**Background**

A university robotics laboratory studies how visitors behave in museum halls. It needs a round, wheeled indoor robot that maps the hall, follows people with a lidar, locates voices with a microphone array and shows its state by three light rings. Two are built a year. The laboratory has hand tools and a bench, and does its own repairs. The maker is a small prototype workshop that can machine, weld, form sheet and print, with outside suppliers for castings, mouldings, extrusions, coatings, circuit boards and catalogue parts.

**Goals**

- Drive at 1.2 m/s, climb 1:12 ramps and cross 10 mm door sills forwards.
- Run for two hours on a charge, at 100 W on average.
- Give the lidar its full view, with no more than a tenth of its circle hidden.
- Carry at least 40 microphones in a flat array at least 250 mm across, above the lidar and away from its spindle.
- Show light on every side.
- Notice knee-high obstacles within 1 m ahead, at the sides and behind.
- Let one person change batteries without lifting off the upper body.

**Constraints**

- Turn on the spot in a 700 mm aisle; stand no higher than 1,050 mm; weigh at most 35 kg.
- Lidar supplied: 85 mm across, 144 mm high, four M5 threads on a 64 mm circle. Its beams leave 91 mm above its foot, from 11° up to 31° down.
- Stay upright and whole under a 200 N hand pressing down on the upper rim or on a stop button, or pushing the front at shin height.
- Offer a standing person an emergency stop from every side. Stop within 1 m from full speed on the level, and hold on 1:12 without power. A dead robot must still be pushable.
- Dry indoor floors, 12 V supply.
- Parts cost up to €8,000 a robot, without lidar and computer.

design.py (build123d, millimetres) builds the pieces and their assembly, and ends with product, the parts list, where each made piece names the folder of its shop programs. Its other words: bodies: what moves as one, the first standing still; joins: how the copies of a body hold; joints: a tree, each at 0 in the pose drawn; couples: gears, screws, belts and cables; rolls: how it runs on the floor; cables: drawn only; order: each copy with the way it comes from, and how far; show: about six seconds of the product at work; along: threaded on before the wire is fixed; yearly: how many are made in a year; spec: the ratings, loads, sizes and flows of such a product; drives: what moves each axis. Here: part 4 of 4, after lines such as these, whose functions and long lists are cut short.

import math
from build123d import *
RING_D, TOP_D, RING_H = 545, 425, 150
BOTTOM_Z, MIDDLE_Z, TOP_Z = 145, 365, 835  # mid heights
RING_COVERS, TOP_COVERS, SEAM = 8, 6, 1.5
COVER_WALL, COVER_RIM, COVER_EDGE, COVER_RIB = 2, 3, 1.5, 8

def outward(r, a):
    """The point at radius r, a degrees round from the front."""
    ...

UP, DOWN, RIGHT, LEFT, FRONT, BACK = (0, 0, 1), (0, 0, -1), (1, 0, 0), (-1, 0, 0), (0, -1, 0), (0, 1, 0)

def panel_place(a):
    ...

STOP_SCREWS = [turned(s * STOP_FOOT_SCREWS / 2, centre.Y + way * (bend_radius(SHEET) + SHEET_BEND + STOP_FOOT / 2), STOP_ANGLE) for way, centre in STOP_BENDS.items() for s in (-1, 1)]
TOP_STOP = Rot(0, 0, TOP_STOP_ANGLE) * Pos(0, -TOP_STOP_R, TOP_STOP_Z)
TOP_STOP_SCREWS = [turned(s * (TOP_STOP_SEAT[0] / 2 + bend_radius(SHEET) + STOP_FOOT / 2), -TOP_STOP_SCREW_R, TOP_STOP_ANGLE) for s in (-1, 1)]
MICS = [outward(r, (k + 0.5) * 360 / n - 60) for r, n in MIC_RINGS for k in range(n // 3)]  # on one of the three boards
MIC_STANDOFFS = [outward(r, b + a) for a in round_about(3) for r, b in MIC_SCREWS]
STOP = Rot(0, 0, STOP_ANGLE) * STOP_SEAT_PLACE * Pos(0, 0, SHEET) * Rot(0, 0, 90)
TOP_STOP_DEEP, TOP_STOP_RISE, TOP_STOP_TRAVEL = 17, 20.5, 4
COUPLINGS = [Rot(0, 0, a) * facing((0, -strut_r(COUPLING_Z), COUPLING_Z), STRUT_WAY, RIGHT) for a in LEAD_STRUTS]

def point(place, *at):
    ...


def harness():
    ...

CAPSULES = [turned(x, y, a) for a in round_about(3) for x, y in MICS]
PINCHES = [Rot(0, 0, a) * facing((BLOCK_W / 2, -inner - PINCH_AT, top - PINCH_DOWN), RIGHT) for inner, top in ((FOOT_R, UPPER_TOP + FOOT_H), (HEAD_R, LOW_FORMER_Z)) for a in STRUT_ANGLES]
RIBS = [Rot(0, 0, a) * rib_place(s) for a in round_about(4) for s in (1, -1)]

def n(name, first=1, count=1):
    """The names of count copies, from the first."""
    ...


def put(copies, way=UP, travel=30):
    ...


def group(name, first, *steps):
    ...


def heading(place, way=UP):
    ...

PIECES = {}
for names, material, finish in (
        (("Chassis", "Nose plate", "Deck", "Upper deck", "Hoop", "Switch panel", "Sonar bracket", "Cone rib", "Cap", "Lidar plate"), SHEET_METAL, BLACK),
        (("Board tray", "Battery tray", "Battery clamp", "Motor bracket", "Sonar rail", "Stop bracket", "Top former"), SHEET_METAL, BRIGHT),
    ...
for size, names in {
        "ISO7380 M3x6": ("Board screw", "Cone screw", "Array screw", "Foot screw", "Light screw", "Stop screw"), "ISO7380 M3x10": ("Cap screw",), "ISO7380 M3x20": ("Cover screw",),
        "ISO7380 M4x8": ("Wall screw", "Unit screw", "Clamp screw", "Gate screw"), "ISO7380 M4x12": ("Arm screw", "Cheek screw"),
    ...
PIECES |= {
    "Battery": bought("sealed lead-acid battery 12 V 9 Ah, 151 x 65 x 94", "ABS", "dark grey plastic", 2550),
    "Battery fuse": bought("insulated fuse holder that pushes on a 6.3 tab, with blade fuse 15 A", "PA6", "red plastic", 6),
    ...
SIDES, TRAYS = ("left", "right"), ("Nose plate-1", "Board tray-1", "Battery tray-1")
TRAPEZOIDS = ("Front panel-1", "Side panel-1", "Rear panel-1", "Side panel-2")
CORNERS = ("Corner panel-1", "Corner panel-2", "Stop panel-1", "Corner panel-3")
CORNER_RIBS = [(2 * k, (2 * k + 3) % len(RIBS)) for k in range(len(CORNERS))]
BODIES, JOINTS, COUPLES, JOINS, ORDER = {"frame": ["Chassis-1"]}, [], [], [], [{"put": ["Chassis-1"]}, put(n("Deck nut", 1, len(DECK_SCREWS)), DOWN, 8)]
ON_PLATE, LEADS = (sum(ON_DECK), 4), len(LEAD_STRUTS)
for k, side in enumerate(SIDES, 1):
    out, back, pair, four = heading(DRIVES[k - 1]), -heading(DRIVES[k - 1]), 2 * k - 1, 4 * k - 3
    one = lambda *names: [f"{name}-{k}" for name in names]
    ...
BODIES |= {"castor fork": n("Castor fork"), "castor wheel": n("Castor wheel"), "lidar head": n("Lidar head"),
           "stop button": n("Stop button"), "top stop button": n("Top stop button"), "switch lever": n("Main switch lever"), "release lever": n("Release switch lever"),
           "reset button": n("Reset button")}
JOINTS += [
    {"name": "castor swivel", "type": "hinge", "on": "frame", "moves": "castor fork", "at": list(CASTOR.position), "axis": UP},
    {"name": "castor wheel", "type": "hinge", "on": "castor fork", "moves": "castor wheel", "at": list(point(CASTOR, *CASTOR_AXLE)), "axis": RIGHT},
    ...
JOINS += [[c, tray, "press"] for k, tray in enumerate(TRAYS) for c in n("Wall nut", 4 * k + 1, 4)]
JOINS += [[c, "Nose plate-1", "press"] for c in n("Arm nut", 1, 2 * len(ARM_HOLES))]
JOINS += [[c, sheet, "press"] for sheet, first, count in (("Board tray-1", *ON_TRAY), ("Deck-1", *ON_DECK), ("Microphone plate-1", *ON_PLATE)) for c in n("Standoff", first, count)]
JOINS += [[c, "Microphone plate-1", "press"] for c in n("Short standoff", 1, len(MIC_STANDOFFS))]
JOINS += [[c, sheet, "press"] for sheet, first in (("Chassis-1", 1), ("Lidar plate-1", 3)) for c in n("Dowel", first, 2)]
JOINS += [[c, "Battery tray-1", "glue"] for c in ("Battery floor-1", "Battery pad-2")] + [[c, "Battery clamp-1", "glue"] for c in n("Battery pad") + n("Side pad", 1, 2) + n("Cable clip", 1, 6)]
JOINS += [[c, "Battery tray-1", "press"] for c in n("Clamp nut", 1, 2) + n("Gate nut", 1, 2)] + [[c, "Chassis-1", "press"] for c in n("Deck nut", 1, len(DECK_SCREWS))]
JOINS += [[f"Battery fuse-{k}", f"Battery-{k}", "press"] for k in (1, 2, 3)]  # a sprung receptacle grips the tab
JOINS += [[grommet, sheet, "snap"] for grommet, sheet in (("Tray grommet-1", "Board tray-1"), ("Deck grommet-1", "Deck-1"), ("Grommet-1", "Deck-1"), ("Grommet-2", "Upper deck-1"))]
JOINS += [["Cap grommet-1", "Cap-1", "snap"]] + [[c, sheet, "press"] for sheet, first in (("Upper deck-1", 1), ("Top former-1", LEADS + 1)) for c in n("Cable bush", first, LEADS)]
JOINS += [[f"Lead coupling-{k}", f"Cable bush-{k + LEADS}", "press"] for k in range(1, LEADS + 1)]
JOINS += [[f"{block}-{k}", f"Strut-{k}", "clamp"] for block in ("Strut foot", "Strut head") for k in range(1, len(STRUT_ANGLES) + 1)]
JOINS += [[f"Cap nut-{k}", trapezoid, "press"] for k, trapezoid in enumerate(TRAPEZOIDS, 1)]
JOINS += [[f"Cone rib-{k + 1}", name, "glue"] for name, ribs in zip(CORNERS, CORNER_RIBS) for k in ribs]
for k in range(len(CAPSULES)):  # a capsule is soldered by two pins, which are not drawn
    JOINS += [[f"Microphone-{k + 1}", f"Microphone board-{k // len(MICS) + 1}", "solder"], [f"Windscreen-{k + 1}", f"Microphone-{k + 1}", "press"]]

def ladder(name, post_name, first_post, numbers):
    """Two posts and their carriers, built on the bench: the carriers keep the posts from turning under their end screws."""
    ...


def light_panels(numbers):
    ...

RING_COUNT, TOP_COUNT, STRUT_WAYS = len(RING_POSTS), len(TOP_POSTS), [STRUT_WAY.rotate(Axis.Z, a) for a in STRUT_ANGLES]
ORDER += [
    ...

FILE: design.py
    *[step for k, name in enumerate(TRAPEZOIDS, 1) for step in (
        group(f"trapezoid {k}", [name], put(n("Cap nut", k), DOWN, 8)), put([f"@trapezoid {k}"], UP, 130), put(n("Cone screw", 4 * k - 3, 2)))],
    group("cap", n("Cap"), put(n("Cap grommet")), put(n("Inertial sensor")), put(n("Sensor screw", 1, 2), DOWN)), put(["@cap"]), put(n("Cap screw", 1, 4)), put(n("Pedestal post", 1, 4)),
    group("lidar", n("Lidar plate"), put(n("Dowel", 3, 2)), put(n("Lidar base") + n("Lidar head")), put(n("Lidar screw", 1, 4), DOWN)),
    put(["@lidar"]), put(n("Pedestal screw", 1, 4), UP, 85),
    *[put(n(name, k + 1), way, 40) for name in ("Strut", "Strut head") for k, way in enumerate(STRUT_WAYS)],
    *[ladder(f"top ladder {k}", "Top post", 2 * k - 1, (k + 2 * RING_COVERS,)) for k in range(1, TOP_COVERS + 1)],
    group("top frame", n("Top former"), put(n("Cable bush", LEADS + 1, LEADS)),
          *[step for k in range(1, TOP_COVERS + 1) for step in (put([f"@top ladder {k}"]), put(n("Post screw", 2 * RING_COUNT + TOP_COUNT + 2 * k - 1, 2), DOWN))]),
    put(["@top frame"]), put(n("Block screw", 9, 8)),
    *[put(n("Pinch screw", k + 1), heading(place), 27) for k, place in enumerate(PINCHES)],  # last, when the former has turned the heads true
    *[put(n("Lead coupling", k), heading(place), 40) for k, place in enumerate(COUPLINGS, 1)],
    *[step for k, (name, ribs) in enumerate(zip(CORNERS, CORNER_RIBS), 1) for step in (
        group(f"corner {k}", [name], *[put(n("Cone rib", i + 1), heading(RIBS[i]), 15) for i in ribs]),
        put([f"@corner {k}"], heading(panel_place(90 * k - 45)), 60), put(n("Cone screw", 4 * k - 1, 2)))],
    group("mounts", n("Top former", 2), put(n("Rubber mount", 1, 3)), put(n("Mount nut", 1, 3), DOWN)), put(["@mounts"]), put(n("Post screw", 2 * RING_COUNT + 1, TOP_COUNT)),
    group("top stop", n("Top stop bracket"), put(n("Top stop switch") + n("Top stop button")), put(n("Top stop nut"), DOWN)),
    put(["@top stop"]), put(n("Stop screw", len(STOP_SCREWS) + 1, len(TOP_STOP_SCREWS))),
    group("array plate", n("Microphone plate"), put(n("Short standoff", 1, len(MIC_STANDOFFS)), DOWN, 10), put(n("Standoff", *ON_PLATE), UP, 15),
          put(n("Audio board"), DOWN), put(n("Board screw", *ON_PLATE), DOWN)),
    put(["@array plate"]), put(n("Mount nut", 4, 3)),
    *[step for k in range(3) for step in (group(f"microphones {k + 1}", n("Microphone board", k + 1), put(n("Microphone", k * len(MICS) + 1, len(MICS)))), put([f"@microphones {k + 1}"]))],
    put(n("Array screw", 1, len(MIC_STANDOFFS))), put(n("Windscreen", 1, len(CAPSULES))),
    *[step for k in range(1, RING_COVERS + 1) for step in light_panels((k, k + RING_COVERS))],
    *[step for k in range(1, TOP_COVERS + 1) for step in light_panels((k + 2 * RING_COVERS,))]]

WHEEL_SPEED = 708  # degrees a second: 118 rpm, 1.2 m/s
product = {
    "name": "Wheeled research robot with light rings, lidar and microphone array",
    "yearly": 2,
    "pieces": PIECES,
    "bodies": BODIES,
    "joins": JOINS,
    "joints": JOINTS,
    "couples": COUPLES,
    # 1.4 N m at the gearbox and 2:1 in the belt give 2.65 N m at the wheel; the controller limits the peak at 11 A, and the driver board cuts it at 12.5 A.
    # It keeps speeding up and slowing down to 1.5 m/s2, and the speed down a ramp to 0.7 m/s.
    # From 2.3 m/s2, or under a hand on the top ring's front, the robot nods 6.8 degrees on to its front rollers.
    # Under a hand on a rear quarter it leans 4 degrees on to a tail roller. From both it falls back; it takes over 300 N on the top ring's rim to overturn it.
    "drives": [*[{"joint": f"{side} wheel", "by": [f"Gearbox-{k}", f"Motor shaft-{k}"], "rated": 2.5, "peak": 5, "speed": WHEEL_SPEED, "brake": True} for k, side in enumerate(SIDES, 1)],
               {"joint": "lidar", "by": ["Lidar base-1", "Lidar head-1"], "rated": 0.02, "peak": 0.05, "speed": 3600}],
    "rolls": {"along": FRONT, "wheels": [["left wheel", "Tyre-1"], ["right wheel", "Tyre-2"], ["castor wheel", "Castor wheel-1"]]},
    # Rails
    #   battery  12 V, 30 A: three batteries in parallel, a 15 A fuse on each; main fuse and main relay on the power board
    #            the main switch works that relay; under 10.3 V it drops, and stays out until the switch is thrown again
    #   motors   12 V, 11 A rated, 22 A peak: power board, 20 A fuse and two stop relays in series, to the driver board; precharged through 22 ohms
    #            from 15.6 V a chopper on the power board burns what the motors feed back, at 14 A
    #   charge   14.7 V, 3 A from a constant-voltage charger: jack, junction board, loom, cut-off above 15.3 V, diode and 5 A fuse, to the batteries
    #   release  12 V, 0.7 A: 1.1 A fuse ahead of the main relay, loom, diode and release switch, to both brakes and a buzzer
    #            a 12 V pack in the charging jack feeds the same switch, through a 1.1 A fuse and a diode of its own on the junction board
    #            the switch's feed to the brakes also holds the charging path off, so that the pack doesn't feed flat batteries
    #   deck     12 V, 11 A: power board, 15 A fuse, twelve-core loom through the deck's grommet, to the junction board
    #   19 V 3 A computer converter, 12 V 3 A lidar converter, 5 V 10 A light converter: each on its own fuse of the junction board
    #   auxiliary 12 V, 2 A: junction board, to the radio stop, and by way of the release switch and the jack's relay to reset button and both stop loops
    #   controller 12 V, 0.5 A: power board, to the controller board (5 V and 3.3 V on it)
    #            it measures the batteries to 0.1 V; the rings call for the charger at 11.8 V, and at 11.2 V the robot parks and shuts its computer down
    # Loads and inputs
    #   left and right motor: a bridge, a shunt with its amplifier and a 7.5 A fuse each on the driver board, 2 x 1.5 mm2 through the tray's grommet
    #   left and right brake: 12 V 0.33 A from stop loop B or the release rail, switched on the power board with 10 V on the gates, made from the same feed; two cores through the same grommet
    #   left and right encoder: 3.3 V from the controller board, four cores through the same grommet
    #   both stop buttons and the radio stop: an opening contact of each in loop A and in loop B; each loop feeds one stop relay's coil
    #            an open loop turns the bridges off too, without the processor; the top button's four cores run up the right rear strut
    #   charging jack and release switch: three and four cores to the junction board; a plug in the jack, or the lever thrown, opens both loops
    #            two relays on the junction board hold the loops, and the reset button starts them; the controller reads both loops, and tries the contacts before each start
    #   seven sonars: sonar board, and its link through the deck's grommet; controller board and light controller: USB to the computer
    #   lidar with its spindle: interface box, Ethernet to the computer; inertial sensor: USB; both leads run down inside the cone
    #   light rings: a fused outlet each on the light controller, which dims them to 10 A in all, then from board to board; the top ring's lead runs up the left strut
    #            each ring is kept under its fuse: 5 A for a lower ring, and 4 A, the rating of its coupling, for the top ring
    #   microphones: their three boards, audio board, USB down the right strut
    # Only the loom, the sonars' link and the controller's USB lead pass from base to deck, and their plugs pass the grommet. The leads in the struts part at their couplings.
    # Leads end in keyed plugs and are tied into looms. Plugs and ties are not drawn
    "cables": harness(),
    "order": ORDER,
    "show": [{"light": True, "seconds": 0.5}, {"move": {"roll": 600, "lidar": 1080}, "seconds": 2.5},
             {"move": {"castor swivel": 180, "lidar": 1440}, "seconds": 0.8}, {"move": {"roll": 0, "lidar": 2520}, "seconds": 2.5}],
    "spec": {"grams": 27500, "size": [RING_D, RING_D, 937], "volts": 12, "watts": 100, "run_hours": 2,
             "loads": [*[{"joint": f"{side} wheel", "newton_metres": 5} for side in SIDES],
                       {"on": "Ring cover-1", "newtons": 200, "way": BACK, "at": [0, -RING_D / 2, BOTTOM_Z]},
                       *[{"on": name, "newtons": 200, "way": DOWN, "at": [*outward(TOP_D / 2 - COVER_WALL, a), TOP_Z + RING_H / 2]}  # a hand that leans on the top ring
                         for name, a in (("Top cover-1", 0), ("Top cover-3", 135), ("Stop cover-1", 180), ("Top cover-4", -135))],
                       {"on": "Top stop button-1", "newtons": 200, "way": DOWN, "at": list(point(TOP_STOP, 0, 0, TOP_STOP_RISE))},
                       {"on": "Stop button-1", "newtons": 200, "way": list(-heading(STOP)), "at": list(point(STOP, 0, 0, 39))}]},
}
